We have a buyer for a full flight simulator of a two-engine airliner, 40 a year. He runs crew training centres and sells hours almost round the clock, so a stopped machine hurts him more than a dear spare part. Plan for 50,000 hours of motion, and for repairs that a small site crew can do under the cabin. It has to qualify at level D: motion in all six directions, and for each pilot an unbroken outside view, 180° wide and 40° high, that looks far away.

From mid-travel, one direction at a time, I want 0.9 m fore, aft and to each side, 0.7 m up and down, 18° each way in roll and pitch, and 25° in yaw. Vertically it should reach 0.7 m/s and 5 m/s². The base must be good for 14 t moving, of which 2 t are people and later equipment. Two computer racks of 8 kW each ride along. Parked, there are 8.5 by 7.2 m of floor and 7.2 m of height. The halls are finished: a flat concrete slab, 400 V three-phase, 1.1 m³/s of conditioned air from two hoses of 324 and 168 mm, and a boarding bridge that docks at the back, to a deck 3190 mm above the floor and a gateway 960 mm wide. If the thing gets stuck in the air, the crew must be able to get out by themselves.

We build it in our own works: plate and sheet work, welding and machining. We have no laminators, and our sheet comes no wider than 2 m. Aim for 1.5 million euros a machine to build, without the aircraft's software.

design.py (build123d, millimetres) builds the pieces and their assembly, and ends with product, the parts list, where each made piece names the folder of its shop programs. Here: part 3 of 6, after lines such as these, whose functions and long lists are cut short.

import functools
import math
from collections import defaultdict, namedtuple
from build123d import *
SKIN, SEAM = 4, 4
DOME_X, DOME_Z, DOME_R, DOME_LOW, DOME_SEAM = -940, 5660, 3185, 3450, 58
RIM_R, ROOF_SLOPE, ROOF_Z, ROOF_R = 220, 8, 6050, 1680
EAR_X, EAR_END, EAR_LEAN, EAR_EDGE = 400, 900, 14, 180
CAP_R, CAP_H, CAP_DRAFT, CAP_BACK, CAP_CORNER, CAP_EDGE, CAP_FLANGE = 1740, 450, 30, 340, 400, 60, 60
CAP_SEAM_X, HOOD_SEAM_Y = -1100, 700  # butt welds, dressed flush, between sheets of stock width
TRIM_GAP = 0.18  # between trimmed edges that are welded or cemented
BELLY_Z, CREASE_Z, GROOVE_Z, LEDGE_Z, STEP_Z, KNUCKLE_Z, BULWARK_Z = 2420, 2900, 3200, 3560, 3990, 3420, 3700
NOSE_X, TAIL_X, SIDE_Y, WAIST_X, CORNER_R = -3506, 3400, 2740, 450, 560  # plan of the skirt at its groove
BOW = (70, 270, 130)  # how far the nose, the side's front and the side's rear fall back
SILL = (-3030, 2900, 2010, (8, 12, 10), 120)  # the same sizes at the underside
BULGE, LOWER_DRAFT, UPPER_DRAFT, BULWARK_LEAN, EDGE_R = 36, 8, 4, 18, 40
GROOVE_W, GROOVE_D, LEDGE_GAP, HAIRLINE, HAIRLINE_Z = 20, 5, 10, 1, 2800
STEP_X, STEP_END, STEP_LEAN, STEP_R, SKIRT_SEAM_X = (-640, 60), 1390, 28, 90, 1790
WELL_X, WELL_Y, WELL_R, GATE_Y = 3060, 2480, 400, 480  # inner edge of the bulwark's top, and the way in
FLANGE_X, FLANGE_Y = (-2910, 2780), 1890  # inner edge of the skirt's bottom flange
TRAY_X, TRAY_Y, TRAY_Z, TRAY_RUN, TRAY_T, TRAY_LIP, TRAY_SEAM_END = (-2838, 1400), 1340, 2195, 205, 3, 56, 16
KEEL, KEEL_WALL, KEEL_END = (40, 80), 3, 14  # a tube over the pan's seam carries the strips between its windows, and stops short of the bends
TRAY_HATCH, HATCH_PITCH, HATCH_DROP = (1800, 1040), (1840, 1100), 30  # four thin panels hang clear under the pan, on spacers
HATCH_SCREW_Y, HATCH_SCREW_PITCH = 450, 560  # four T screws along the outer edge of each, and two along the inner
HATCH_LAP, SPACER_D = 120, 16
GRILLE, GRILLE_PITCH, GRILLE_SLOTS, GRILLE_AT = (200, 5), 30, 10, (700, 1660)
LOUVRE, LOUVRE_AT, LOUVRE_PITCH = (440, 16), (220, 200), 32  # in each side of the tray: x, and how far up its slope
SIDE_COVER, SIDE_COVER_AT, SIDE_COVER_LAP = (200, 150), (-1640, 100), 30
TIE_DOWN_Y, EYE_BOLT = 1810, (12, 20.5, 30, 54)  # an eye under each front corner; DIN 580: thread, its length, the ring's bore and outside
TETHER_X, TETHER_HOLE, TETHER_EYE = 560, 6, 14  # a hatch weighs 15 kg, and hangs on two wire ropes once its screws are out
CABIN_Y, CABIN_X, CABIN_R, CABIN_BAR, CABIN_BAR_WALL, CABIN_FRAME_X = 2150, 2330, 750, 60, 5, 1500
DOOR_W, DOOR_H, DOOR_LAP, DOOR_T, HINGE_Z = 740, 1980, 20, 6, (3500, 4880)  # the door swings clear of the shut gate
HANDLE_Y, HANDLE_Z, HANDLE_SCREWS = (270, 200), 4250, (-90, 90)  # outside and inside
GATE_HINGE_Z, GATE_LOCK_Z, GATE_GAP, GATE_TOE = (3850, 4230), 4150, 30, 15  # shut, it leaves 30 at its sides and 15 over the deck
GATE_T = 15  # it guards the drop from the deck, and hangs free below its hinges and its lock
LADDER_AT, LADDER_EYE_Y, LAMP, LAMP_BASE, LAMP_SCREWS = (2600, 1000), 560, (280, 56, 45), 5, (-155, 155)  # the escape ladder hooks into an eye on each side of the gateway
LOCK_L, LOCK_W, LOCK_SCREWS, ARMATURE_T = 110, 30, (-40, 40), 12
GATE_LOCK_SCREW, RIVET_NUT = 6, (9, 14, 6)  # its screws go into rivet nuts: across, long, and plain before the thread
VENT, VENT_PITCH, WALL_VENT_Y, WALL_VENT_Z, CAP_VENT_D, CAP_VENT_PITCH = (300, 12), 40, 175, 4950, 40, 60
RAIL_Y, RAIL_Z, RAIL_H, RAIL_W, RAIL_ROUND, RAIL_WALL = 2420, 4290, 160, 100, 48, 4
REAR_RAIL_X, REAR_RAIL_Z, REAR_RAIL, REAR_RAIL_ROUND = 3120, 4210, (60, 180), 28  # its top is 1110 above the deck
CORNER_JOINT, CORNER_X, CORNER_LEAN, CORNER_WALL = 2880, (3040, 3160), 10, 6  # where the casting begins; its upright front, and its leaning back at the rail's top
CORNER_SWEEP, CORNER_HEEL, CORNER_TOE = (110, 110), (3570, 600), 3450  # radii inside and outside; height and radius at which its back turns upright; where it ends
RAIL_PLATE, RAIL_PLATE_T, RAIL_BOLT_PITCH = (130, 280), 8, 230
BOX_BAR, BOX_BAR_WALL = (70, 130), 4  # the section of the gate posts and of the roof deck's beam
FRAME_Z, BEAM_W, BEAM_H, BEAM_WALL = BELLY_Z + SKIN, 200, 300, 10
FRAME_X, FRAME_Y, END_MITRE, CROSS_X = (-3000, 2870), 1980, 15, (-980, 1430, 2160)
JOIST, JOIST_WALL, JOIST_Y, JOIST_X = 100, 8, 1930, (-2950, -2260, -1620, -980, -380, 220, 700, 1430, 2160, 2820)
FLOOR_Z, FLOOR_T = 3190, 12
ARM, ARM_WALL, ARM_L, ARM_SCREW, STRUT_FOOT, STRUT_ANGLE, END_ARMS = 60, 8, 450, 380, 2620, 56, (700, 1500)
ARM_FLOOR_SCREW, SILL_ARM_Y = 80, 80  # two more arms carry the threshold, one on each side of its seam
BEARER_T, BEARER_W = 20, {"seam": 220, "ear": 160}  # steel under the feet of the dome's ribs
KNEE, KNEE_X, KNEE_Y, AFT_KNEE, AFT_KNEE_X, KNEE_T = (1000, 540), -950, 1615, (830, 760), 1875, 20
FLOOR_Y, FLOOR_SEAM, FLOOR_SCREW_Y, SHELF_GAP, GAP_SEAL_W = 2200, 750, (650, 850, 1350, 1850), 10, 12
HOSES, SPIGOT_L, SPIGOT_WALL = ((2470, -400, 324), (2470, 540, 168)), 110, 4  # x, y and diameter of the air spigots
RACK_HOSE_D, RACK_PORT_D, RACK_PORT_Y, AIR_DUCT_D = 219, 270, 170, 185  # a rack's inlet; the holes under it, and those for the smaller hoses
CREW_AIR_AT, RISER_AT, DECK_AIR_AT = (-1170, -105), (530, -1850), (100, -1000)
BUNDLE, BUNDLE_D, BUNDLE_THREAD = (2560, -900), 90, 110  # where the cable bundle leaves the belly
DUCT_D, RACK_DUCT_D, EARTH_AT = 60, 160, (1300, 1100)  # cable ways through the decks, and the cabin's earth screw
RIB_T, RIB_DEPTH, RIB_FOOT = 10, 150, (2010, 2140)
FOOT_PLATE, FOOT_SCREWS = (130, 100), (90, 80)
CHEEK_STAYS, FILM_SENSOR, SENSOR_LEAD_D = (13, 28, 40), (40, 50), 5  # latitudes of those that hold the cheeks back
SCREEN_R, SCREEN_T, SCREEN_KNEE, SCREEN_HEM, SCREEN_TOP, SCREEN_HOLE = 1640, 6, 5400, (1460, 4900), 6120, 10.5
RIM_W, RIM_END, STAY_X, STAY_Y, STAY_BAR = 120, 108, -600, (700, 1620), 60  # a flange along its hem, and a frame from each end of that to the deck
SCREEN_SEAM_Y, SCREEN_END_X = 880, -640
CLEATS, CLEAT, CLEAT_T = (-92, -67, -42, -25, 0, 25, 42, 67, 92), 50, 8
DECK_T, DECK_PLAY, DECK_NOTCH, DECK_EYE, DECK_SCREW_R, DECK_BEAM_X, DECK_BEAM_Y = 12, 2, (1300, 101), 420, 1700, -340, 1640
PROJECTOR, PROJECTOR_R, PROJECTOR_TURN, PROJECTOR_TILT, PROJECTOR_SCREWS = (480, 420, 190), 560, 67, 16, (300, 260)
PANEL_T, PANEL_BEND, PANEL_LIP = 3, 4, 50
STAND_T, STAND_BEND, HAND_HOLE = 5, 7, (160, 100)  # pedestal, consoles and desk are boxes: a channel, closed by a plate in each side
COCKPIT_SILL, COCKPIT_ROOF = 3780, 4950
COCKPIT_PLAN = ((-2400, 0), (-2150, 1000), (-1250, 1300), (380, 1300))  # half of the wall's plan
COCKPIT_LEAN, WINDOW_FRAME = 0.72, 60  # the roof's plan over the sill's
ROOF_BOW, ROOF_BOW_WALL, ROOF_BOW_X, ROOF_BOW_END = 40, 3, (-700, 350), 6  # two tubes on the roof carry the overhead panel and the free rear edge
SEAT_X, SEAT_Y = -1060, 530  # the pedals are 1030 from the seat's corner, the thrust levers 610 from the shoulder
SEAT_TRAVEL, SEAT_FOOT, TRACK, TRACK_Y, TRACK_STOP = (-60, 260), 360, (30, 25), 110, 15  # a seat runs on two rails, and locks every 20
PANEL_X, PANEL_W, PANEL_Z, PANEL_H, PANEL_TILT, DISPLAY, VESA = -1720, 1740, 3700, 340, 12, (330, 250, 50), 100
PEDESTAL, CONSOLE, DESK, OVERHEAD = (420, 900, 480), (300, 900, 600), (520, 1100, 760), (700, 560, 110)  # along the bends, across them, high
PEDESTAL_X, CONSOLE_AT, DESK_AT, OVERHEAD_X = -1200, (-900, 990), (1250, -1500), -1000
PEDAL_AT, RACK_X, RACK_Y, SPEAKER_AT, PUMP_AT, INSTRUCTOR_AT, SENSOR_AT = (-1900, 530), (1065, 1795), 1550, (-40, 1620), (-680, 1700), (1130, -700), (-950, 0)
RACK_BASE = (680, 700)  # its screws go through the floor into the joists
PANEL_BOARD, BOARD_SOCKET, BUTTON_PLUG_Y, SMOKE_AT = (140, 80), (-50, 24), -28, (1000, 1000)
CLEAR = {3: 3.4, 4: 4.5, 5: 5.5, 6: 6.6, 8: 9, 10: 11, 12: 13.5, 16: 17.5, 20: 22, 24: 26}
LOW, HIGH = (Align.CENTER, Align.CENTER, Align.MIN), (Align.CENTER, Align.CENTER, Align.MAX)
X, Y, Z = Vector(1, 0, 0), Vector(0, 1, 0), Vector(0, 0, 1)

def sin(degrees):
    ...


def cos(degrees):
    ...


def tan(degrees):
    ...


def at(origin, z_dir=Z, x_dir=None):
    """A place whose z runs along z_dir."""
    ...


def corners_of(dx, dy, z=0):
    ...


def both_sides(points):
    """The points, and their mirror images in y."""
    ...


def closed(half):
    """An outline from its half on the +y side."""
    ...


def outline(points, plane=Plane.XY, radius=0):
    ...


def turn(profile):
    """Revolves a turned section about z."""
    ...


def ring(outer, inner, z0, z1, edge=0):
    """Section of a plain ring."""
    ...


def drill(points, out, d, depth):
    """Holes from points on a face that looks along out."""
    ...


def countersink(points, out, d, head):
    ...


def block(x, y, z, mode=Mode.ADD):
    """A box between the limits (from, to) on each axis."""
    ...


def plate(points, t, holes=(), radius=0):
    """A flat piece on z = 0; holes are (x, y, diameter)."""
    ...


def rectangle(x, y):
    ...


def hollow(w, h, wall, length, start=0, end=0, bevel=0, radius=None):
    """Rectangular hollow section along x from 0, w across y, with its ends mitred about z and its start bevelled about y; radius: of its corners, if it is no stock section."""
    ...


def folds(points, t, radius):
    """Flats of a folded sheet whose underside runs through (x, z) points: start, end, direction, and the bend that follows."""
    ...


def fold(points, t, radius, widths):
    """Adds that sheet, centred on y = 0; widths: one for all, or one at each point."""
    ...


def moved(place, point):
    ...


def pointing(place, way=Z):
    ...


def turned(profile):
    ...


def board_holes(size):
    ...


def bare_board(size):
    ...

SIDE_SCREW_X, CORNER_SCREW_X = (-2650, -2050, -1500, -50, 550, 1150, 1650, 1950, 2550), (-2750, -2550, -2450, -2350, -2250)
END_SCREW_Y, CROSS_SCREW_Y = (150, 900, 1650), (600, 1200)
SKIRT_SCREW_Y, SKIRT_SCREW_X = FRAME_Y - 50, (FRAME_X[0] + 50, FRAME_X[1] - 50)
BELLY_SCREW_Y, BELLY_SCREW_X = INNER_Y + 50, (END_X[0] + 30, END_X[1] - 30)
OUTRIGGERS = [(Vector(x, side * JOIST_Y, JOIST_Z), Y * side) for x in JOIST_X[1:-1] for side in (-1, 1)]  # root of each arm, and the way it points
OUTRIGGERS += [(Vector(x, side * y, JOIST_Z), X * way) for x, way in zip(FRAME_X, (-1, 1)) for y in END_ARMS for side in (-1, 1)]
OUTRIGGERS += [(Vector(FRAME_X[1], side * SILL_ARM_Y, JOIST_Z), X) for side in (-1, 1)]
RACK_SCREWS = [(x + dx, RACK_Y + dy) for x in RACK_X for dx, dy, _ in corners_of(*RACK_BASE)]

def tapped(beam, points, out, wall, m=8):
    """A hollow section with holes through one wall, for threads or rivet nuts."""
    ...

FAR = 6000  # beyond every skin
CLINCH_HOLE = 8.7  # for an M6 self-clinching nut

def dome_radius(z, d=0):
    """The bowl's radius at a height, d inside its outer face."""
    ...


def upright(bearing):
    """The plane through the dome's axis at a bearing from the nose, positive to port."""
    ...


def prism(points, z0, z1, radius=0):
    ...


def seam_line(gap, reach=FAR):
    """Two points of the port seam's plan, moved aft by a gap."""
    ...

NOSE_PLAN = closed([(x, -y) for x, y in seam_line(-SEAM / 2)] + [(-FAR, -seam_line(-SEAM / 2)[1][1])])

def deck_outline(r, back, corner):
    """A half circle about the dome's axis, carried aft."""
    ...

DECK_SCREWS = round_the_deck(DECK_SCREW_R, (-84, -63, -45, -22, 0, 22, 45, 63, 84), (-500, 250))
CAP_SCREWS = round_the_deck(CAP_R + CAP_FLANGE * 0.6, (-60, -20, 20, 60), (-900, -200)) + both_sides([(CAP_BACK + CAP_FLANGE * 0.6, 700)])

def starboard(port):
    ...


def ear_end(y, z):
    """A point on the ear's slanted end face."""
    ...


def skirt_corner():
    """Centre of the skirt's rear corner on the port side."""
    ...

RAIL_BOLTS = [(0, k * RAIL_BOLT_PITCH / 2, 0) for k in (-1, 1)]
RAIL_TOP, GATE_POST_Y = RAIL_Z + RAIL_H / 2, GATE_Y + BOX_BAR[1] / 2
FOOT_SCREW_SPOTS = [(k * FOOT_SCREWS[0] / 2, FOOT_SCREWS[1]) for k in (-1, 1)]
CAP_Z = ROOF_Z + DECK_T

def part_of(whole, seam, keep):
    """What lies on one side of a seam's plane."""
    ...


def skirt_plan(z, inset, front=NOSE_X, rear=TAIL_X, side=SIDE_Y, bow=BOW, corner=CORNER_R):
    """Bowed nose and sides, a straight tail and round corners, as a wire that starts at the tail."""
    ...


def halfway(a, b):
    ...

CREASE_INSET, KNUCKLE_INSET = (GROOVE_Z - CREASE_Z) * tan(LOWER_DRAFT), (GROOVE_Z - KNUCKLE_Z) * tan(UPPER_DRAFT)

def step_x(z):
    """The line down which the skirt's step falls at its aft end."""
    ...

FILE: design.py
@functools.cache
def skirt_body(d):
    """All that lies d inside the skirt's outer face."""
    crease = (NOSE_X + CREASE_INSET, TAIL_X - CREASE_INSET, SIDE_Y - CREASE_INSET, BOW, CORNER_R - CREASE_INSET)
    crease_wire = skirt_plan(CREASE_Z + 0.42 * d, CREASE_INSET + 0.95 * d)
    knuckle = skirt_plan(KNUCKLE_Z, KNUCKLE_INSET + d)
    belly = Solid.make_loft([skirt_plan(BELLY_Z + d, 0.2 * d, *SILL), skirt_plan((BELLY_Z + CREASE_Z) / 2 + 0.75 * d, 0.7 * d - BULGE, *halfway(SILL, crease)), crease_wire])
    band = Solid.make_loft([crease_wire, skirt_plan(GROOVE_Z - GROOVE_W / 2, d), skirt_plan(GROOVE_Z, d + GROOVE_D), skirt_plan(GROOVE_Z + GROOVE_W / 2, d - GROOVE_W / 2 * tan(UPPER_DRAFT)), knuckle], ruled=True)
    with BuildSketch() as steps:
        with BuildLine():
            FilletPolyline((-FAR, 0), (-FAR, LEDGE_Z), (STEP_X[0], LEDGE_Z), (STEP_X[1], STEP_Z), (STEP_END, STEP_Z), (step_x(BELLY_Z), BELLY_Z), (step_x(BELLY_Z), 0), radius=STEP_R, close=True)
        make_face()
        if d:
            offset(amount=-d)
    top = Solid.make_loft([knuckle, skirt_plan(STEP_Z + 100, d - (STEP_Z + 100 - GROOVE_Z) * tan(UPPER_DRAFT))], ruled=True)
    top = (top & extrude(Plane.XZ * steps.sketch, FAR, both=True, mode=Mode.PRIVATE)).solid()
    bulwark = Solid.make_loft([knuckle, skirt_plan(BULWARK_Z - d, KNUCKLE_INSET + d + (BULWARK_Z - d - KNUCKLE_Z) * tan(BULWARK_LEAN))], ruled=True)
    rim = [e for f in top.faces() if abs(f.center().Y) < 1 and f.center().Z > KNUCKLE_Z + 1 and f.center().X > NOSE_X + 100 for e in f.edges() if abs(e.center().Y) > 1 or e.center().X < NOSE_X + 100]
    bulwark = bulwark.fillet(EDGE_R - d, bulwark.edges().group_by(Axis.Z)[-1]).split(Plane.YZ.offset(STEP_END - STEP_R))
    return belly + band + top.fillet(EDGE_R - d, rim) + bulwark


@functools.cache
def skirt_opening():
    """Plan of the opening in the skirt's top: round the dome, up the step, and round the well of the rear deck."""
    low, high = dome_radius(LEDGE_Z) + LEDGE_GAP, dome_radius(STEP_Z) + LEDGE_GAP
    rise = [(STEP_X[0] + (STEP_X[1] - STEP_X[0]) * k / 4, dome_radius(LEDGE_Z + (STEP_Z - LEDGE_Z) * k / 4) + LEDGE_GAP) for k in range(5)]
    half = [(DOME_X, low), *rise, (STEP_END, high), (step_x(BULWARK_Z), WELL_Y), (WELL_X, WELL_Y)]
    with BuildSketch() as opening:
        add(outline(closed(half)))
        fillet(opening.vertices().group_by(Axis.X)[-1], WELL_R)
        with Locations((DOME_X, 0)):
            Circle(low)
    return opening.sketch


def skirt_regions(gap):
    """Plans of the nose panel, and of the two port panels behind it."""
    aft = seam_line(gap)
    return {"nose": NOSE_PLAN,
            "side": [*aft, (SKIRT_SEAM_X - gap, -FAR), (SKIRT_SEAM_X - gap, aft[0][1])],
            "rear": rectangle((SKIRT_SEAM_X + gap, FAR), (-FAR, -gap))}


ROOT_GAP = 0.2  # of the weld between the rear skirt and its bulwark
SKIRT_SCREWS = both_sides([(x, SKIRT_SCREW_Y) for x in SIDE_SCREW_X] + [(x, y) for x in SKIRT_SCREW_X for y in END_SCREW_Y])
TIE_DOWNS = both_sides([(SKIRT_SCREW_X[0], TIE_DOWN_Y, BELLY_Z)])


@functools.cache
def skirt_panel(region, z0=BELLY_Z - 1, z1=STEP_Z + 1, gate=0):
    room = prism(skirt_regions(SEAM / 2)[region], z0, z1)
    with BuildPart() as panel:
        add(skirt_body(0) & room)
        add(skirt_body(SKIN), mode=Mode.SUBTRACT)
        extrude(Pos(0, 0, KNUCKLE_Z) * skirt_opening(), STEP_Z, dir=Z, mode=Mode.SUBTRACT)
        block(FLANGE_X, (-FLANGE_Y, FLANGE_Y), (BELLY_Z, BELLY_Z + 2 * SKIN), Mode.SUBTRACT)
        drill([(x, y, BELLY_Z) for x, y in SKIRT_SCREWS], -Z, CLEAR[8], SKIN)
        drill(TIE_DOWNS, -Z, CLEAR[EYE_BOLT[0]], SKIN)
        if gate:
            block((0, FAR), (-gate, gate), (z0, z1), Mode.SUBTRACT)
    return panel.part


def make_nose_skirt():
    """Its band is unbroken from side to side; below the crease a hairline joint runs down its middle, and sealant fills it."""
    with BuildPart() as skirt:
        add(skirt_panel("nose"))
        block((-FAR, 0), (-HAIRLINE / 2, HAIRLINE / 2), (BELLY_Z, HAIRLINE_Z), Mode.SUBTRACT)
    return skirt.part


def make_port_side_skirt():
    return skirt_panel("side")


def make_port_rear_skirt():
    return skirt_panel("rear", z1=GROOVE_Z)


def make_port_bulwark():
    return skirt_panel("rear", z0=GROOVE_Z + ROOT_GAP, gate=GATE_Y)


def make_starboard_side_skirt():
    return starboard(make_port_side_skirt())


def make_starboard_rear_skirt():
    return starboard(make_port_rear_skirt())


def make_starboard_bulwark():
    return starboard(make_port_bulwark())


SHELF_SCREWS = [root + out * ARM_SCREW for root, out in OUTRIGGERS]
GATE_DUCT = (REAR_RAIL_X, GATE_POST_Y, DUCT_D)  # under each gate post
LOCK_LEAD_Z, LOCK_LEAD_D = BULWARK_Z - 100, 32


def make_bulwark_end():
    """Closes the bulwark at the gateway, and stands it on the deck; y is the height."""
    inner, top = TAIL_X - SKIN - ROOT_GAP, BULWARK_Z - SKIN - ROOT_GAP
    groove, knuckle = inner - GROOVE_D, inner - KNUCKLE_INSET
    corner = (knuckle - (top - KNUCKLE_Z) * tan(BULWARK_LEAN), top)
    with BuildPart() as end:
        with BuildSketch() as sketch:
            add(outline([(WELL_X, FLOOR_Z), (groove, FLOOR_Z), (groove, GROOVE_Z), (inner, GROOVE_Z + GROOVE_W / 2), (knuckle, KNUCKLE_Z), corner, (WELL_X, top)]))
            fillet(sketch.vertices().sort_by_distance((*corner, 0))[0], EDGE_R - SKIN)
        extrude(amount=SKIN)
        drill([(GATE_DUCT[0], LOCK_LEAD_Z, SKIN)], Z, LOCK_LEAD_D, SKIN)
    return end.part

def shelf(region):
    """Welded inside a skirt panel; it lies on the outriggers and carries the deck out to the skin."""
    with BuildPart() as part:
        extrude(Face(skirt_plan(0, SKIN + 0.05 + FLOOR_T * CREASE_INSET / (GROOVE_Z - GROOVE_W / 2 - CREASE_Z))), FLOOR_T, dir=Z)
        add(prism(skirt_regions(SEAM / 2)[region], 0, FLOOR_T), mode=Mode.INTERSECT)
        split(bisect_by=Plane.XZ.offset(SEAM / 2))
        block((FRAME_X[0] - SHELF_GAP, FRAME_X[1] + SHELF_GAP), (-FLOOR_Y - SHELF_GAP, FLOOR_Y + SHELF_GAP), (0, FLOOR_T), Mode.SUBTRACT)
        drill([(p.X, p.Y, FLOOR_T) for p in SHELF_SCREWS], Z, CLEAR[8], FLOOR_T)
        drill([(GATE_DUCT[0], -GATE_DUCT[1], FLOOR_T)], Z, DUCT_D, FLOOR_T)
    return part.part


def make_nose_shelf():
    return shelf("nose")


def make_side_shelf():
    return shelf("side")


def make_rear_shelf():
    return shelf("rear")


# ================================================================ belly and tray
def folded(points, t, radius, widths, holes=()):
    """A folded sheet; holes are (flat, distance along it, y, diameter)."""
    with BuildPart() as part:
        fold(points, t, radius, widths)
        for k, along, y, d in holes:
            start, _, way, _ = folds(points, t, radius)[k]
            drill([start + way * along + Y * y], -way.cross(Y), d, t)
    return part.part


BELLY_SHEET_Z, TRAY_BEND = FRAME_Z - TRAY_T, 4
TRAY_FOLD = [(TRAY_X[0] - TRAY_LIP, BELLY_SHEET_Z), (TRAY_X[0], BELLY_SHEET_Z), (TRAY_X[0] + TRAY_RUN, TRAY_Z), (TRAY_X[1] - TRAY_RUN, TRAY_Z), (TRAY_X[1], BELLY_SHEET_Z), (TRAY_X[1] + TRAY_LIP, BELLY_SHEET_Z)]
TRAY_WIDTHS = tuple(2 * (TRAY_Y - TRAY_RUN * (z == TRAY_Z)) for _, z in TRAY_FOLD)
TRAY_SCREWS = both_sides([(BELLY_SCREW_X[0], y) for y in END_SCREW_Y[:2]] + [(CROSS_X[1], y) for y in CROSS_SCREW_Y])
HATCH_PLACES = [Pos(x + sum(TRAY_X) / 2, y, TRAY_Z - HATCH_DROP) * Rot(0, 0, 180 * (y < 0)) for x, y, _ in corners_of(*HATCH_PITCH)]  # on a hatch's top face, y outboard
HATCH_SCREWS = [*((HATCH_SCREW_PITCH * (k - 1.5), HATCH_SCREW_Y) for k in range(4)), *((HATCH_SCREW_PITCH * k, -HATCH_SCREW_Y) for k in (-1, 1))]
PAN_TETHERS, HATCH_TETHERS = ([(k * TETHER_X, TRAY_HATCH[1] / 2 - HATCH_LAP + y) for k in (-1, 1)] for y in (25, -100))  # on each side of the window's outer edge


def at_hatches(points, z, side):
    """The same points of both hatches of one side, z above their top faces."""
    return [moved(place, (*p, z)) for place in HATCH_PLACES if place.position.Y * side > 0 for p in points]


@functools.cache
def make_tray_pan():
    """The port half; the halves are butt-welded, but for the open seam in their front."""
    with BuildPart() as pan:
        fold(TRAY_FOLD, TRAY_T, TRAY_BEND, TRAY_WIDTHS)
        with BuildSketch(Plane.XY.offset(TRAY_Z)):
            with Locations(*((place.position.X, place.position.Y) for place in HATCH_PLACES)):
                RectangleRounded(*(size - 2 * HATCH_LAP for size in TRAY_HATCH), 40)
        extrude(amount=TRAY_T, mode=Mode.SUBTRACT)
        drill(at_hatches(HATCH_SCREWS, HATCH_DROP, -1), -Z, CLINCH_HOLE, TRAY_T)
        drill(at_hatches(PAN_TETHERS, HATCH_DROP, -1), -Z, TETHER_HOLE, TRAY_T)
        drill([(x, y, FRAME_Z) for x, y in TRAY_SCREWS], Z, CLEAR[8], TRAY_T)
        start, end, way, _ = folds(TRAY_FOLD, TRAY_T, TRAY_BEND)[1]
        with BuildSketch(Plane((start + end) / 2, way, way.cross(Y))):
            SlotOverall((end - start).length - 2 * TRAY_SEAM_END, SEAM)
        extrude(amount=TRAY_T, mode=Mode.SUBTRACT)
        split(bisect_by=Plane.XZ)
    return pan.part


def make_starboard_tray_pan():
    return starboard(make_tray_pan())


KEEL_X = (TRAY_X[0] + TRAY_RUN + KEEL_END, TRAY_X[1] - TRAY_RUN - KEEL_END)


def make_tray_keel():
    return hollow(*KEEL, KEEL_WALL, KEEL_X[1] - KEEL_X[0])


TRAY_TOP = folds(TRAY_FOLD, TRAY_T, TRAY_BEND)[1][0]  # where the pan's front slope leaves its lip
TRAY_SLOPE = Vector(0, -TRAY_RUN, TRAY_TOP.Z - TRAY_Z)


SIDE_COVER_PLACE = Pos(SIDE_COVER_AT[0] - sum(TRAY_X) / 2, SIDE_COVER_AT[1])
SIDE_COVER_SCREWS = corners_of(*(size - SIDE_COVER_LAP for size in SIDE_COVER))


def make_tray_side():
    """Its lower edge lies along x, centred."""
    half = (TRAY_X[1] - TRAY_X[0]) / 2
    with BuildPart() as side:
        add(plate([(TRAY_RUN - half, 0), (half - TRAY_RUN, 0), (half, TRAY_SLOPE.length), (-half, TRAY_SLOPE.length)], TRAY_T))
        with BuildSketch():
            with Locations((LOUVRE_AT[0] - sum(TRAY_X) / 2, LOUVRE_AT[1])):
                with GridLocations(0, LOUVRE_PITCH, 1, 3):
                    SlotOverall(*LOUVRE)
            with Locations(SIDE_COVER_PLACE):
                RectangleRounded(*(size - 2 * SIDE_COVER_LAP for size in SIDE_COVER), 20)
        extrude(amount=TRAY_T, mode=Mode.SUBTRACT)
        drill([moved(SIDE_COVER_PLACE, p) for p in SIDE_COVER_SCREWS], -Z, CLINCH_HOLE, TRAY_T)
    return side.part


def make_side_cover():
    return plate(rectangle(*((-size / 2, size / 2) for size in SIDE_COVER)), TRAY_T, [(x, y, CLEAR[6]) for x, y, _ in SIDE_COVER_SCREWS], 10)


def make_tray_hatch():
    return plate(rectangle((-TRAY_HATCH[0] / 2, TRAY_HATCH[0] / 2), (-TRAY_HATCH[1] / 2, TRAY_HATCH[1] / 2)), TRAY_T, [*((*p, CLEAR[6]) for p in HATCH_SCREWS), *((*p, TETHER_HOLE) for p in HATCH_TETHERS)], 20)


BELLY_GAP = 5
STRIP_Y = (TRAY_Y + BELLY_GAP, FLANGE_Y - BELLY_GAP)
BELLY_SHEETS = {"fore": rectangle((FLANGE_X[0] + BELLY_GAP, KNEE_X - KNEE[0] / 2 - BELLY_GAP), STRIP_Y), "aft": rectangle((KNEE_X + KNEE[0] / 2 + BELLY_GAP, FLANGE_X[1] - BELLY_GAP), STRIP_Y)}
BELLY_SCREWS = [(x, BELLY_SCREW_Y) for x in SIDE_SCREW_X + CORNER_SCREW_X] + [(x, END_SCREW_Y[2]) for x in BELLY_SCREW_X]
STERN_SCREWS = both_sides([(BELLY_SCREW_X[1], y) for y in END_SCREW_Y[:2]] + [(CROSS_X[2], y) for y in CROSS_SCREW_Y])


def belly_sheet(end, side):
    """Its grille lies beside the head's knee plate."""
    with BuildPart() as sheet:
        add(plate(BELLY_SHEETS[end], TRAY_T, [(*p, CLEAR[8]) for p in BELLY_SCREWS]))
        with BuildSketch():
            with Locations((KNEE_X + side * GRILLE_AT[0], GRILLE_AT[1])):
                with GridLocations(GRILLE_PITCH, 0, GRILLE_SLOTS, 1):
                    SlotOverall(*GRILLE, rotation=90)
        extrude(amount=TRAY_T, mode=Mode.SUBTRACT)
    return sheet.part


def make_fore_belly_sheet():
    return belly_sheet("fore", -1)


def make_aft_belly_sheet():
    return belly_sheet("aft", 1)


def make_stern_sheet():
    front, notch = TRAY_X[1] + TRAY_LIP + BELLY_GAP, (AFT_KNEE_X + AFT_KNEE[0] / 2 + BELLY_GAP, AFT_KNEE[1] / 2 + BELLY_GAP)
    holes = [*((*p, CLEAR[8]) for p in STERN_SCREWS), *((x, y, d - 2 * SPIGOT_WALL) for x, y, d in HOSES), (*BUNDLE, BUNDLE_THREAD + 1)]
    return plate(closed([notch, (front, notch[1]), (front, TRAY_Y), (FLANGE_X[1] - BELLY_GAP, TRAY_Y)]), TRAY_T, holes)


def spigot(d):
    return turned(ring(d, d - 2 * SPIGOT_WALL, -SPIGOT_L, 0))


def make_large_spigot():
    return spigot(HOSES[0][2])


def make_small_spigot():
    return spigot(HOSES[1][2])


def make_rack_spigot():
    return spigot(RACK_HOSE_D)


# ================================================================ rear cabin and rail
WALL_X = EAR_X + RIB_T
HOOD_FOLD = [(CABIN_X - SKIN, FLOOR_Z), (CABIN_X - SKIN, ROOF_Z - SKIN), (WALL_X, ROOF_Z - SKIN)][::-1]
DOOR_POST_Y, DOOR_POST_X = DOOR_W / 2 + CABIN_BAR / 2, CABIN_X - SKIN - CABIN_BAR / 2
BAR_Z, BAR_Y = ROOF_Z - SKIN - CABIN_BAR / 2, CABIN_Y - SKIN
LOCK_BACK, ARMATURE_SCREWS = SKIN + CABIN_BAR / 2, [(0, y, LOCK_W / 2 + 1) for y in LOCK_SCREWS]


def make_cabin_wall():
    return plate(rectangle((WALL_X, CABIN_X), (FLOOR_Z, FLOOR_Z + DOOR_H - SEAM)), SKIN)


def make_cabin_gable():
    """The wall above the seam at the door's head; sealant fills the seam."""
    with BuildPart() as gable:
        with BuildSketch() as sketch:
            add(outline(rectangle((WALL_X, CABIN_X), (FLOOR_Z + DOOR_H, ROOF_Z))))
            fillet(sketch.vertices().sort_by_distance((CABIN_X, ROOF_Z, 0))[0], CABIN_R)
        extrude(amount=SKIN)
    return gable.part


def make_cabin_hood():
    """Roof and back wall are rolled in three widths; this is the middle one."""
    with BuildPart() as hood:
        fold(HOOD_FOLD, SKIN, CABIN_R - SKIN, 2 * HOOD_SEAM_Y)
        block((CABIN_X - SKIN, CABIN_X), (-DOOR_W / 2, DOOR_W / 2), (FLOOR_Z, FLOOR_Z + DOOR_H), Mode.SUBTRACT)
    return hood.part


def make_hood_side():
    with BuildPart() as hood:
        fold(HOOD_FOLD, SKIN, CABIN_R - SKIN, BAR_Y - HOOD_SEAM_Y)
        with BuildSketch(Plane.YZ.offset(CABIN_X)):
            with Locations(*((side * WALL_VENT_Y, WALL_VENT_Z + VENT_PITCH * k) for side in (-1, 1) for k in range(5))):
                SlotOverall(*VENT)
        extrude(amount=-SKIN, mode=Mode.SUBTRACT)
    return hood.part


def cabin_bar(length):
    return hollow(CABIN_BAR, CABIN_BAR, CABIN_BAR_WALL, length)


LAMP_PLACE = Pos(BAR_Y, 0, -CABIN_BAR / 2) * Rot(180, 0, 0)


def make_roof_beam():
    """Each carries a lamp."""
    return tapped(cabin_bar(2 * BAR_Y), [moved(LAMP_PLACE, (x, 0, 0)) for x in LAMP_SCREWS], -Z, CABIN_BAR_WALL, 4)


def make_wall_post():
    return cabin_bar(BAR_Z - CABIN_BAR / 2 - FLOOR_Z - RIB_T)


def make_door_post():
    """The lock's holes look along z."""
    return tapped(cabin_bar(DOOR_H - RIB_T), [(HANDLE_Z + k - FLOOR_Z - RIB_T, 0, CABIN_BAR / 2) for k in LOCK_SCREWS], Z, CABIN_BAR_WALL, 4)


def armature_holes(half, z):
    return [(half - across, z + up, CLEAR[8]) for _, up, across in ARMATURE_SCREWS]


def make_door():
    """x is across the cabin, y the height."""
    holes = [*((y, HANDLE_Z + z, CLEAR[8]) for y in HANDLE_Y for z in HANDLE_SCREWS), *armature_holes(DOOR_W / 2, HANDLE_Z)]
    return plate(rectangle((-DOOR_W / 2 - DOOR_LAP, DOOR_W / 2 + DOOR_LAP), (FLOOR_Z + 8, FLOOR_Z + DOOR_H + DOOR_LAP)), DOOR_T, holes, 15)


def make_gate():
    """x is across the cabin, y the height. It is hinged inside the gateway, which it fills down to the deck, and laps the other post; a slot is its handle."""
    half, lap, top, sill, toe = GATE_Y - GATE_GAP, GATE_Y + DOOR_LAP, RAIL_TOP, BULWARK_Z + GATE_GAP, FLOOR_Z + GATE_TOE
    with BuildPart() as gate:
        add(plate([(-half, top), (-half, toe), (half, toe), (half, sill), (lap, sill), (lap, top)], GATE_T, armature_holes(GATE_Y, GATE_LOCK_Z), 15))
        with BuildSketch():
            with Locations((GATE_Y - 150, RAIL_Z)):
                SlotOverall(130, 40)
        extrude(amount=GATE_T, mode=Mode.SUBTRACT)
    return gate.part


RAIL_START = ear_end(-RAIL_Y, RAIL_Z) + X * RAIL_PLATE_T / cos(EAR_LEAN)


def make_port_rail():
    return hollow(RAIL_W, RAIL_H, RAIL_WALL, CORNER_JOINT - RAIL_START.X, bevel=-EAR_LEAN, radius=RAIL_ROUND)


def make_starboard_rail():
    return starboard(make_port_rail())


def make_rear_rail():
    """From the gate outboard."""
    return hollow(*REAR_RAIL, RAIL_WALL, RAIL_Y - RAIL_W / 2 - GATE_Y - BOX_BAR[1], radius=REAR_RAIL_ROUND)


def make_gate_post():
    holes = [(GATE_LOCK_Z + k - BULWARK_Z, BOX_BAR[0] / 2 - LOCK_BACK, -BOX_BAR[1] / 2) for k in LOCK_SCREWS]
    return tapped(hollow(*BOX_BAR, BOX_BAR_WALL, RAIL_TOP - BULWARK_Z), holes, -Z, BOX_BAR_WALL, RIVET_NUT[0])


def make_rail_plate():
    return plate(rectangle(*((-size / 2, size / 2) for size in RAIL_PLATE)), RAIL_PLATE_T, [(x, y, CLEAR[6]) for x, y, _ in RAIL_BOLTS], 30)


def corner_body(d, beyond=0):
    """All that lies d inside the port corner post's outer face; it runs on by beyond at both ends."""
    (front, back), (heel_z, heel_r), start, toe = CORNER_X, CORNER_HEEL, CORNER_JOINT - beyond, CORNER_TOE - beyond
    heel_x, slant = back + (RAIL_TOP - heel_z) * tan(CORNER_LEAN) - d, d * tan(CORNER_LEAN / 2)
    bends = {(front + d, RAIL_TOP - RAIL_H + d): CORNER_SWEEP[0] + d, (back - d * tan(45 - CORNER_LEAN / 2), RAIL_TOP - d): CORNER_SWEEP[1] - d, (heel_x, heel_z - slant): heel_r - d}
    throat, crown, heel = bends
    with BuildPart() as body:
        with BuildSketch(Plane.XZ.offset(RAIL_Y)) as side:
            add(outline([(start, throat[1]), throat, (throat[0], toe), (heel_x, toe), heel, crown, (start, crown[1])]))
            for corner, radius in bends.items():
                fillet(side.vertices().sort_by_distance((*corner, 0))[0], radius)
        extrude(amount=RAIL_W / 2 - d, both=True)
        fillet([e for e in body.edges().filter_by(Plane.XZ) if e.center().X > start + 1 and e.center().Z > toe + 1], RAIL_ROUND - d)
    return body.part


def make_corner_post():
    """The port one. It is hollow, and its foot sits over the bulwark's edge."""
    def face(z):
        return CORNER_R - KNUCKLE_INSET - (z - KNUCKLE_Z) * tan(BULWARK_LEAN) + ROOT_GAP / 2, z

    with BuildPart() as post:
        add(corner_body(0))
        add(corner_body(CORNER_WALL), mode=Mode.SUBTRACT)
        with BuildSketch(Plane(skirt_corner(), X, -Y)) as bulwark:
            add(outline([(0, KNUCKLE_Z), face(KNUCKLE_Z), face(BULWARK_Z), (0, BULWARK_Z)]))
            fillet(bulwark.vertices().sort_by_distance((*face(BULWARK_Z), 0))[0], EDGE_R)
        revolve(axis=Axis(skirt_corner(), -Z), revolution_arc=90, mode=Mode.SUBTRACT)
    return post.part


def make_starboard_corner_post():
    return starboard(make_corner_post())


# ================================================================ roof deck, screen and projectors
PROJECTOR_PLACES = [Pos(DOME_X, 0, CAP_Z) * Rot(0, 0, k * PROJECTOR_TURN) * Pos(PROJECTOR_R, 0, 0) for k in (-1, 0, 1)]
CRADLE_L, CRADLE_W, CRADLE_T, CRADLE_BEND = PROJECTOR[0] + 30, PROJECTOR[1] - 60, 4, 6
CRADLE_END = CRADLE_L * cos(PROJECTOR_TILT)
CRADLE_FOLD = [(-2 * PANEL_LIP, 0), (0, 0), (CRADLE_END, CRADLE_L * sin(PROJECTOR_TILT)), (CRADLE_END, 0), (CRADLE_END + PANEL_LIP, 0)]
CRADLE_FEET = both_sides([(x, CRADLE_W / 2 - 40, CRADLE_T) for x in (-1.6 * PANEL_LIP, CRADLE_END + PANEL_LIP * 0.6)])
CRADLE_SEAT = Rot(0, -PROJECTOR_TILT, 0) * Pos(CRADLE_L / 2, 0, CRADLE_T)
CLEAT_PLACES = [Pos(DOME_X, 0, 0) * Rot(0, 0, 180 + a) * Pos(SCREEN_R, 0, CAP_Z) for a in CLEATS]  # on top of the deck, out of the pilots' sight
CLEAT_HOLE = 0.6 * CLEAT
DECK_CABLES = (200, 1300, DUCT_D)
RIM_HOLE_X = STAY_X + RIB_T + CLEAT_HOLE
RIM_HOLE = (RIM_HOLE_X, math.sqrt((SCREEN_HEM[0] - RIM_W / 2) ** 2 - (RIM_HOLE_X - DOME_X) ** 2))


def wedge(start, end):
    """A fan about the dome's axis between two bearings from the nose."""
    return outline([(DOME_X, 0), *((DOME_X - FAR * cos(a), -FAR * sin(a)) for a in (start, (start + end) / 2, end))])


@functools.cache
def whole_deck():
    """The screen's top comes up through its window."""
    taps = [*CAP_SCREWS, *(tuple(moved(place, p))[:2] for place in PROJECTOR_PLACES for p in CRADLE_FEET), *(tuple(moved(place, (CLEAT_HOLE, 0, 0)))[:2] for place in CLEAT_PLACES)]
    with BuildSketch() as window:
        with Locations((DOME_X, 0)):
            Circle(SCREEN_R + DECK_PLAY)
        add(wedge(DECK_NOTCH[1], 360 - DECK_NOTCH[1]), mode=Mode.SUBTRACT)
        with Locations((DOME_X, 0)):
            Rectangle(FAR, 2 * DECK_NOTCH[0], align=(Align.MIN, Align.CENTER), mode=Mode.SUBTRACT)
            Circle(DECK_EYE)
    with BuildPart() as deck:
        extrude(deck_outline(CAP_R + CAP_FLANGE, WALL_X, 10), DECK_T)
        extrude(window.sketch, DECK_T, dir=Z, mode=Mode.SUBTRACT)
        drill([(x, y, DECK_T) for x, y in taps], Z, 8, DECK_T)
        drill([(x, y, DECK_T) for x, y in DECK_SCREWS], Z, CLEAR[6], DECK_T)
        for x, y, d in (DECK_CABLES, (*DECK_AIR_AT, AIR_DUCT_D)):
            drill([(x, y, DECK_T)], Z, d, DECK_T)
    return deck.part


def make_roof_deck():
    return part_of(whole_deck(), Plane.YZ.offset(DOME_X), Keep.TOP)


def make_deck_ring():
    """Butt-welded to the deck's two horns."""
    return part_of(whole_deck(), Plane.YZ.offset(DOME_X), Keep.BOTTOM)


def make_deck_beam():
    """Welded under the deck, so that the projectors don't bounce."""
    return hollow(*BOX_BAR, BOX_BAR_WALL, 2 * DECK_BEAM_Y)


@functools.cache
def screen_body(d):
    """All that lies d inside the screen's outer face, to some way past its top and its hem."""
    fall, rise = SCREEN_KNEE - SCREEN_HEM[1], SCREEN_R - SCREEN_HEM[0]
    arc, top, low = (fall**2 + rise**2) / (2 * rise), SCREEN_TOP + 150, SCREEN_HEM[1] - 150
    hem = (SCREEN_R - arc + math.sqrt((arc - d) ** 2 - (SCREEN_KNEE - low) ** 2), low)
    with BuildPart() as body:
        with BuildSketch(upright(180)):
            with BuildLine():
                RadiusArc(hem, (SCREEN_R - d, SCREEN_KNEE), d - arc)
                Polyline((SCREEN_R - d, SCREEN_KNEE), (SCREEN_R - d, top), (0, top), (0, low), hem)
            make_face()
        revolve(axis=Axis((DOME_X, 0, 0), Z))
    return body.part


def screen_segment(y):
    """One of three, lit from behind and cemented edge to edge."""
    with BuildPart() as screen:
        add(screen_body(0))
        add(screen_body(SCREEN_T), mode=Mode.SUBTRACT)
        block((-FAR, SCREEN_END_X), y, (SCREEN_HEM[1] + TRIM_GAP, SCREEN_TOP), Mode.INTERSECT)
        for place in CLEAT_PLACES:
            drill([moved(place, (1, 0, CLEAT_HOLE))], pointing(place, X), SCREEN_HOLE, SCREEN_T + 2)
    return screen.part


def make_screen():
    return screen_segment((-SCREEN_SEAM_Y, SCREEN_SEAM_Y))


def make_port_screen():
    return screen_segment((-FAR, -SCREEN_SEAM_Y - TRIM_GAP))


def make_starboard_screen():
    return starboard(make_port_screen())


def make_screen_rim():
    """The port half, cemented under the screen's hem."""
    with BuildPart() as rim:
        with BuildSketch():
            with Locations((DOME_X, 0)):
                Circle(SCREEN_HEM[0])
                Circle(SCREEN_HEM[0] - RIM_W, mode=Mode.SUBTRACT)
            add(wedge(0, RIM_END), mode=Mode.INTERSECT)
        extrude(amount=SCREEN_T)
        drill([(RIM_HOLE[0], -RIM_HOLE[1], SCREEN_T)], Z, SCREEN_HOLE, SCREEN_T)
    return rim.part


def make_screen_stay():
    """Welded under the deck, just aft of the light's way; x is the distance from the middle plane, y the height."""
    toe = SCREEN_HEM[1] + DECK_PLAY
    corners = [(RIM_HOLE[1] - CLEAT, toe), (RIM_HOLE[1] + CLEAT, toe), (STAY_Y[1], ROOF_Z), (STAY_Y[0], ROOF_Z)]
    with BuildPart() as stay:
        add(plate(corners, RIB_T, [(RIM_HOLE[1], SCREEN_HEM[1] + CLEAT_HOLE, 8)]))
        with BuildSketch() as window:
            add(outline([(RIM_HOLE[1], toe), *corners[2:]]))
            offset(amount=-STAY_BAR)
            fillet(window.vertices(), 30)
        extrude(amount=RIB_T, mode=Mode.SUBTRACT)
    return stay.part


def make_cleat():
    """Its corner lies along y; its foot points along x, and the leg that is tapped for a bush's screw along z."""
    with BuildPart() as cleat:
        extrude(outline([(0, 0), (CLEAT, 0), (CLEAT, CLEAT_T), (CLEAT_T, CLEAT_T), (CLEAT_T, CLEAT), (0, CLEAT)], Plane.XZ), CLEAT / 2, both=True)
        drill([(CLEAT_HOLE, 0, 0)], -Z, CLEAR[8], CLEAT_T)
        drill([(0, 0, CLEAT_HOLE)], -X, 8, CLEAT_T)
    return cleat.part


def make_projector_cradle():
    with BuildPart() as cradle:
        fold(CRADLE_FOLD, CRADLE_T, CRADLE_BEND, CRADLE_W)
        drill(CRADLE_FEET, Z, CLEAR[8], CRADLE_T)
        drill([moved(CRADLE_SEAT, p) for p in corners_of(*PROJECTOR_SCREWS)], pointing(CRADLE_SEAT), CLEAR[8], CRADLE_T)
    return cradle.part


# ================================================================ flight deck
def make_cockpit_wall():
    """Half of the wall: x and z are its plan, y runs up and down from its middle."""
    return folded(COCKPIT_PLAN, PANEL_T, PANEL_BEND, COCKPIT_SILL - FLOOR_Z)


ROOF_PLAN = [(COCKPIT_PLAN[-1][0] + (x - COCKPIT_PLAN[-1][0]) * COCKPIT_LEAN, y * COCKPIT_LEAN) for x, y in COCKPIT_PLAN]


def window_place(k):
    """The inner face of a starboard window panel, and its corners on that face."""
    corners = [Vector(*COCKPIT_PLAN[k], COCKPIT_SILL), Vector(*COCKPIT_PLAN[k + 1], COCKPIT_SILL), Vector(*ROOF_PLAN[k + 1], COCKPIT_ROOF), Vector(*ROOF_PLAN[k], COCKPIT_ROOF)]
    place = at(corners[0], (corners[3] - corners[0]).cross(corners[1] - corners[0]), corners[1] - corners[0])
    return place, [tuple(moved(place.inverse(), p))[:2] for p in corners]


def window_panel(k, glazed=FAR):
    corners = window_place(k)[1]
    with BuildPart() as panel:
        with BuildSketch() as opening:
            add(outline(corners))
            split(bisect_by=Plane.YZ.offset(glazed), keep=Keep.BOTTOM)
            offset(amount=-WINDOW_FRAME)
            fillet(opening.vertices(), 40)
        extrude(outline(corners), PANEL_T)
        extrude(opening.sketch, PANEL_T, dir=Z, mode=Mode.SUBTRACT)
    return panel.part


def make_windscreen_frame():
    return window_panel(0)


def make_side_window_frame():
    return window_panel(1)


def make_rear_window_frame():
    return window_panel(2, 1000)


def make_cockpit_roof():
    return plate(closed(ROOF_PLAN), PANEL_T)


ROOF_BOW_Y = ROOF_PLAN[-1][1] - ROOF_BOW_END


def make_cockpit_bow():
    return hollow(ROOF_BOW, ROOF_BOW, ROOF_BOW_WALL, 2 * ROOF_BOW_Y)


ACROSS = Rot(0, 0, 90)


def channel(size, t=STAND_T):
    """Section of an upturned channel with a lip on each side, across x."""
    _, w, h = size
    return [(-w / 2 - PANEL_LIP, 0), (t - w / 2, 0), (t - w / 2, h - t), (w / 2 - t, h - t), (w / 2 - t, 0), (w / 2 + PANEL_LIP, 0)]


def lip_screws(size):
    return corners_of(size[1] + PANEL_LIP, size[0] - 2 * PANEL_LIP, STAND_T)


def stand(size, holes, screwed=True, t=STAND_T, bend=STAND_BEND):
    """That channel, along y; the holes in its top are (x, y, diameter). One that is screwed down stands ACROSS its row of holes."""
    with BuildPart() as part:
        fold(channel(size, t), t, bend, size[0])
        if screwed:
            drill(lip_screws(size), Z, CLEAR[8], t)
            holes = [(y, -x, d) for x, y, d in holes]
        for d in {h[2] for h in holes}:
            drill([(x, y, size[2]) for x, y, size_d in holes if size_d == d], Z, d, t)
    return part.part


def stand_side(size):
    """Welded into each open side of a channel; y is the height. Air leaves by its slots, and a hand reaches the plugs through its hole."""
    half, top = size[1] / 2 - STAND_T, size[2] - STAND_T
    with BuildPart() as side:
        with BuildSketch() as sketch:
            add(outline(rectangle((-half, half), (0, top))))
            fillet(sketch.vertices().group_by(Axis.Y)[-1], STAND_BEND)
            with Locations(*((0, VENT_PITCH * (k + 2)) for k in range(3))):
                SlotOverall(*VENT, mode=Mode.SUBTRACT)
            with Locations((0, top - 1.5 * HAND_HOLE[1])):
                SlotOverall(*HAND_HOLE, mode=Mode.SUBTRACT)
        extrude(amount=PANEL_T)
    return side.part


def make_pedestal_side():
    return stand_side(PEDESTAL)


def make_console_side():
    return stand_side(CONSOLE)


def make_desk_side():
    return stand_side(DESK)


def mount_holes(x, y, pattern, d, cable=20):
    """Four screw holes round a cable hole."""
    return [(x + p[0], y + p[1], d) for p in corners_of(*pattern)] + [(x, y, cable)]


CONTROL_SCREWS, STANDOFF_HOLE, STANDOFF_L, SWITCH_HOLE, STOP_HOLE = (120, 120), 4.2, 40, 12, 22
PEDESTAL_Y = {"display": 300, "levers": 20, "board": -260, "stop": -390}
SWITCHES = [(x, 0) for x in (-45, -15, 15, 45)]
STICK_Y, DESK_STOP = 340, (150, 0)


def board_mounts(y):
    return [(x, y + dy, STANDOFF_HOLE) for x, dy, _ in board_holes(PANEL_BOARD)] + [(x, y + dy, SWITCH_HOLE) for x, dy in SWITCHES]


def make_pedestal():
    return stand(PEDESTAL, [*mount_holes(0, PEDESTAL_Y["display"], (VESA, VESA), CLEAR[4]), *mount_holes(0, PEDESTAL_Y["levers"], CONTROL_SCREWS, CLEAR[8]), *board_mounts(PEDESTAL_Y["board"]), (0, PEDESTAL_Y["stop"], STOP_HOLE)])


def make_console():
    return stand(CONSOLE, mount_holes(0, STICK_Y, CONTROL_SCREWS, CLEAR[8]))


DESK_DISPLAYS = [(-60, y) for y in (-260, 260)]


def make_desk():
    return stand(DESK, [*(h for x, y in DESK_DISPLAYS for h in mount_holes(x, y, (VESA, VESA), CLEAR[4])), (*DESK_STOP, STOP_HOLE)])


def make_overhead_panel():
    return stand(OVERHEAD, board_mounts(0), False, PANEL_T, PANEL_BEND)


PANEL_TOP = (PANEL_X - PANEL_H * sin(PANEL_TILT), PANEL_Z + PANEL_H * cos(PANEL_TILT))
PANEL_FOLD = [(PANEL_TOP[0] + 160, PANEL_TOP[1] + 20), PANEL_TOP, (PANEL_X, PANEL_Z), (PANEL_X - 120, PANEL_Z)]
PANEL_FACE = at((PANEL_X, 0, PANEL_Z), (cos(PANEL_TILT), 0, sin(PANEL_TILT)), Y) * Pos(0, PANEL_H / 2 - 15, PANEL_T)
PANEL_DISPLAYS = [(k * (DISPLAY[0] + 12), 0) for k in range(-2, 3)]


def make_main_panel():
    with BuildPart() as panel:
        fold(PANEL_FOLD, PANEL_T, PANEL_BEND, PANEL_W)
        for x, y, d in (h for p in PANEL_DISPLAYS for h in mount_holes(*p, (VESA, VESA), CLEAR[4])):
            drill([moved(PANEL_FACE, (x, y, 0))], pointing(PANEL_FACE), d, PANEL_T)
    return panel.part


CHEEK_X, PANEL_END_T = (PANEL_X - 160, PANEL_X + 100), 6


def make_panel_end():
    """y is the height."""
    return plate([(CHEEK_X[0], FLOOR_Z), (CHEEK_X[1], FLOOR_Z), (CHEEK_X[1], PANEL_TOP[1] + 35), (CHEEK_X[0], PANEL_TOP[1] + 35)], PANEL_END_T, radius=10)


def make_panel_board():
    return bare_board(PANEL_BOARD)


# ================================================================ floor
def on_floor(x, y, turn=0):
    return Pos(x, y, FLOOR_Z) * Rot(0, 0, turn)


def rib_feet(bearing, aft):
    """The foot of a rib at a seam, on its forward or its aft side."""
    side = math.copysign(1, bearing)
    origin = on_floor(EAR_X, 0, -90 * side) if abs(bearing) == 90 else on_floor(DOME_X, 0, 180 + bearing)
    return origin * Pos(sum(RIB_FOOT) / 2, 0, 0) * Rot(0, 0, 0 if (side > 0) == aft else 180)


def cockpit_foot(k, side):
    a, b = (Vector(x, side * y) for x, y in COCKPIT_PLAN[k : k + 2])
    return on_floor(*tuple((a + b) / 2)[:2], math.degrees(math.atan2((b - a).Y, (b - a).X)) + 90 - 90 * side) * Pos(0, PANEL_T, 0)

FEET = {"nose": [rib_feet(side * DOME_SEAM, False) for side in (1, -1)],
        "port": [rib_feet(DOME_SEAM, True), rib_feet(90, False)], "starboard": [rib_feet(-DOME_SEAM, True), rib_feet(-90, False)],
        "ears": [rib_feet(side * 90, True) for side in (1, -1)],
        "walls": [on_floor(CABIN_FRAME_X, -side * BAR_Y, 90 - 90 * side) for side in (1, -1)],
        "door": [on_floor(CABIN_X - SKIN, -side * (DOOR_W / 2 + FOOT_PLATE[0] / 2), 90) for side in (1, -1)],
        "cockpit": [cockpit_foot(k, side) for side in (1, -1) for k in (0, 2)],
        "panel": [on_floor(sum(CHEEK_X) / 2, -side * PANEL_W / 2, 90 - 90 * side) for side in (1, -1)]}
STANDS = {"Pedestal": (PEDESTAL, [on_floor(PEDESTAL_X, 0, 90)]), "Console": (CONSOLE, [on_floor(CONSOLE_AT[0], side * CONSOLE_AT[1], 90) for side in (-1, 1)]), "Desk": (DESK, [on_floor(*DESK_AT, 90)])}
UNIT_FOOT = 10  # thickness of the bought units' base plates
TRACK_L, TRACK_SHIFT = SEAT_FOOT + SEAT_TRAVEL[1] - SEAT_TRAVEL[0] + 2 * TRACK_STOP, sum(SEAT_TRAVEL) / 2
UNITS = {"Seat track": ((TRACK_L - 30, 380), [on_floor(x + TRACK_SHIFT, y) for x, y in ((SEAT_X, -SEAT_Y), (SEAT_X, SEAT_Y), INSTRUCTOR_AT)]),
         "Pedal unit": ((260, 360), [on_floor(PEDAL_AT[0], side * PEDAL_AT[1]) for side in (-1, 1)]),
         "Rack": (RACK_BASE, [on_floor(x, RACK_Y) for x in RACK_X]),
         "Loudspeaker": ((360, 240), [on_floor(SPEAKER_AT[0], side * SPEAKER_AT[1]) for side in (-1, 1)]),
         "Vacuum pump": ((380, 220), [on_floor(*PUMP_AT)]),
         "Accelerometer": ((80, 50), [on_floor(*SENSOR_AT)]),
         "Escape ladder": ((300, 400), [on_floor(*LADDER_AT)])}
FLOOR_SCREWS = both_sides([(x, y) for x in JOIST_X for y in FLOOR_SCREW_Y] + [(x, JOIST_Y + ARM_FLOOR_SCREW) for x in JOIST_X[1:-1]])
SUNK_HEAD = 17.92  # ISO 10642 M8
FLOOR_DUCTS = [(-1300, 0, DUCT_D), (-1150, -CONSOLE_AT[1], DUCT_D), (-1150, CONSOLE_AT[1], DUCT_D), (-1850, 0, DUCT_D), (1050, 1000, RACK_DUCT_D), (1150, -1500, DUCT_D)]
AIR_DUCTS = [(*CREW_AIR_AT, AIR_DUCT_D), (*RISER_AT, AIR_DUCT_D)]
LADDER_EYES = both_sides([(JOIST_X[-1], LADDER_EYE_Y)])
RIB_FEET = [place for group in ("nose", "port", "starboard", "ears") for place in FEET[group]]  # screwed through the floor into the bearers
RIB_SCREWS = [tuple(moved(place, p))[:2] for place in RIB_FEET for p in FOOT_SCREW_SPOTS]
BEARER_AT = {"seam": rib_feet(DOME_SEAM, True).position, "ear": rib_feet(90, True).position}


def bearer_span(kind):
    """The two joists between which a rib's feet stand."""
    return next(pair for pair in zip(JOIST_X, JOIST_X[1:]) if pair[1] > BEARER_AT[kind].X)


def bearer(kind, between):
    """On the port side, welded between two joists or their arms, flush with their tops."""
    (fore, aft), y, half = bearer_span(kind), BEARER_AT[kind].Y, BEARER_W[kind] / 2
    return plate(rectangle((fore + between / 2, aft - between / 2), (y - half, y + half)), BEARER_T, [(*p, 8) for p in RIB_SCREWS if fore < p[0] < aft and p[1] < 0])


def make_seam_bearer():
    return bearer("seam", JOIST)


def make_ear_bearer():
    return bearer("ear", ARM)


def floor_plate(y0, y1):
    taps = [moved(place, p) for group in FEET.values() for place in group if place not in RIB_FEET for p in FOOT_SCREW_SPOTS]
    taps += [moved(place * ACROSS, p) for size, group in STANDS.values() for place in group for p in lip_screws(size)]
    taps += [moved(place, p) for name, (pattern, group) in UNITS.items() if name != "Rack" for place in group for p in corners_of(*pattern)]
    holes = [*((p.X, p.Y, 8) for p in taps), (*EARTH_AT, 8), *((*p, CLEAR[8]) for p in FLOOR_SCREWS + RIB_SCREWS + RACK_SCREWS), *((*p, CLEAR[EYE_BOLT[0]]) for p in LADDER_EYES),
             *FLOOR_DUCTS, *AIR_DUCTS, *((x, RACK_Y + side * RACK_PORT_Y, RACK_PORT_D) for x in RACK_X for side in (-1, 1))]
    with BuildPart() as floor:
        add(plate(rectangle(FRAME_X, (y0, y1)), FLOOR_T, [h for h in holes if y0 < h[1] < y1]))
        countersink([(x, y, FLOOR_T) for x, y in FLOOR_SCREWS if y0 < y < y1], Z, CLEAR[8], SUNK_HEAD)
    return floor.part


def make_centre_floor():
    return floor_plate(1 - FLOOR_SEAM, FLOOR_SEAM - 1)


def make_port_floor():
    return floor_plate(-FLOOR_Y, -FLOOR_SEAM)


def make_starboard_floor():
    return floor_plate(FLOOR_SEAM, FLOOR_Y)


# ================================================================ bought parts of the cabin
def base_plate(name):
    dx, dy = UNITS[name][0]
    add(plate(rectangle((-dx / 2 - 15, dx / 2 + 15), (-dy / 2 - 15, dy / 2 + 15)), UNIT_FOOT, [(x, y, CLEAR[8]) for x, y, _ in corners_of(dx, dy)], 10))


def side_view(points, width, radius=0, y=0):
    extrude(outline(points, Plane.XZ.offset(-y), radius), width / 2, both=True)


TRACK_TOP = UNIT_FOOT + TRACK[1]


def make_seat_track():
    """Two rails on a base, with a stop at each end."""
    with BuildPart() as track:
        base_plate("Seat track")
        for y in (-TRACK_Y, TRACK_Y):
            across = (y - TRACK[0] / 2, y + TRACK[0] / 2)
            block((-TRACK_L / 2, TRACK_L / 2), across, (UNIT_FOOT, TRACK_TOP))
            for way in (-1, 1):
                block((way * TRACK_L / 2, way * (TRACK_L / 2 - TRACK_STOP)), across, (TRACK_TOP, TRACK_TOP + TRACK_STOP))
    return track.part


def make_seat():
    """It faces -x; its carriage, with the locking pin inside, straddles the rails."""
    with BuildPart() as seat:
        side_view([(-SEAT_FOOT / 2, UNIT_FOOT + 2), (SEAT_FOOT / 2, UNIT_FOOT + 2), (SEAT_FOOT / 2, 80), (140, 360), (-140, 360), (-SEAT_FOOT / 2, 80)], 280)
        for y in (-TRACK_Y, TRACK_Y):
            block((-SEAT_FOOT, SEAT_FOOT), (y - TRACK[0] / 2 - 0.1, y + TRACK[0] / 2 + 0.1), (0, TRACK_TOP), Mode.SUBTRACT)
        side_view([(-260, 360), (260, 340), (400, 1080), (300, 1100), (180, 460), (-260, 480)], 480, 30)
        side_view([(310, 1060), (385, 1050), (420, 1290), (320, 1300)], 280, 25)
        for y in (-265, 265):
            side_view([(-120, 660), (300, 640), (310, 700), (-120, 710)], 50, 15, y)
    return seat.part


def make_pedal_unit():
    with BuildPart() as pedals:
        base_plate("Pedal unit")
        side_view([(-110, UNIT_FOOT), (110, UNIT_FOOT), (20, 260), (-110, 260)], 120)
        block((-10, 30), (-160, 160), (110, 150))
        for y in (-125, 125):
            side_view([(40, 50), (65, 60), (0, 300), (-25, 290)], 100, 5, y)
    return pedals.part


def make_rack():
    """Closed 19 inch cabinet, its door toward -y; air comes in by the neck under its front, and leaves downward behind."""
    with BuildPart() as rack:
        base_plate("Rack")
        block((-300, 300), (-400, 400), (UNIT_FOOT, 1800))
        with Locations(*((0, -400, 240 + 190 * k) for k in range(8))):
            Box(482.6, 12, 177)
        add(Pos(0, -RACK_PORT_Y) * spigot(RACK_HOSE_D))
        drill(both_sides([(0, RACK_PORT_Y, 0)]), -Z, RACK_HOSE_D - 2 * SPIGOT_WALL, 100)
    return rack.part


def make_escape_ladder():
    """Rolled up in its box; its two snap hooks go into the eyes, and it is dropped through the gateway."""
    with BuildPart() as box:
        base_plate("Escape ladder")
        extrude(outline(rectangle((-130, 130), (-215, 215)), Plane.XY.offset(UNIT_FOOT), 15), 270)
        extrude(outline(rectangle((-135, 135), (-220, 220)), Plane.XY.offset(UNIT_FOOT + 270), 20), 30)
    return box.part


def make_eye_bolt():
    """Its collar bears on z = 0, and its ring's axis lies along y."""
    m, length, bore, outer = EYE_BOLT
    with BuildPart() as eye:
        turn([(0, -length), (m, -length), (m, 0), (bore, 0), (bore, 10, 4), (0, 10)])
        extrude(outline(rectangle((-outer / 2, outer / 2), (1, outer + 1)), Plane.XZ, outer / 2 - 1), (outer - bore) / 4, both=True)
        drill([(0, outer, outer / 2 + 1)], Y, bore, 2 * outer)
    return eye.part


def make_cabin_lamp():
    """Its back is z = 0."""
    with BuildPart() as lamp:
        add(plate(rectangle((LAMP_SCREWS[0] - 10, LAMP_SCREWS[1] + 10), (-LAMP[1] / 2, LAMP[1] / 2)), LAMP_BASE, [(x, 0, CLEAR[4]) for x in LAMP_SCREWS]))
        Box(*LAMP, align=LOW)
        chamfer(lamp.edges().group_by(Axis.Z)[-1], 10)
    return lamp.part


def make_film_sensor():
    """Its back is z = 0."""
    return turned([(0, 0), (FILM_SENSOR[0], 0), (*FILM_SENSOR, 2), (0, FILM_SENSOR[1])])


def make_gap_seal():
    """Stuck round the floor's edge; the shelves squeeze it to their gap."""
    with BuildPart() as seal:
        block((FRAME_X[0] - GAP_SEAL_W, FRAME_X[1] + GAP_SEAL_W), (-FLOOR_Y - GAP_SEAL_W, FLOOR_Y + GAP_SEAL_W), (0, FLOOR_T))
        block(FRAME_X, (-FLOOR_Y, FLOOR_Y), (0, FLOOR_T), Mode.SUBTRACT)
    return seal.part


def make_loudspeaker():
    with BuildPart() as speaker:
        base_plate("Loudspeaker")
        block((-150, 150), (-135, 135), (UNIT_FOOT, 420))
        drill([(150, 0, 220)], X, 220, 20)
    return speaker.part


def make_vacuum_pump():
    with BuildPart() as pump:
        base_plate("Vacuum pump")
        block((-120, 120), (-60, 60), (UNIT_FOOT, 80))
        with Locations(at((-150, 0, 150), X)):
            Cylinder(130, 110, align=LOW)
            Cylinder(80, 300, align=LOW)
    return pump.part


def make_accelerometer():
    with BuildPart() as sensor:
        base_plate("Accelerometer")
        block((-25, 25), (-25, 25), (UNIT_FOOT, 50))
    return sensor.part


def case(size, pattern, d, depth=14):
    """A housing on z = 0 with four tapped holes in its underside."""
    Box(*size, align=LOW)
    drill(corners_of(*pattern), -Z, d, depth)


def make_display():
    with BuildPart() as display:
        case(DISPLAY, (VESA, VESA), 4)
        block((20 - DISPLAY[0] / 2, DISPLAY[0] / 2 - 20), (20 - DISPLAY[1] / 2, DISPLAY[1] / 2 - 20), (DISPLAY[2] - 3, DISPLAY[2]), Mode.SUBTRACT)
    return display.part
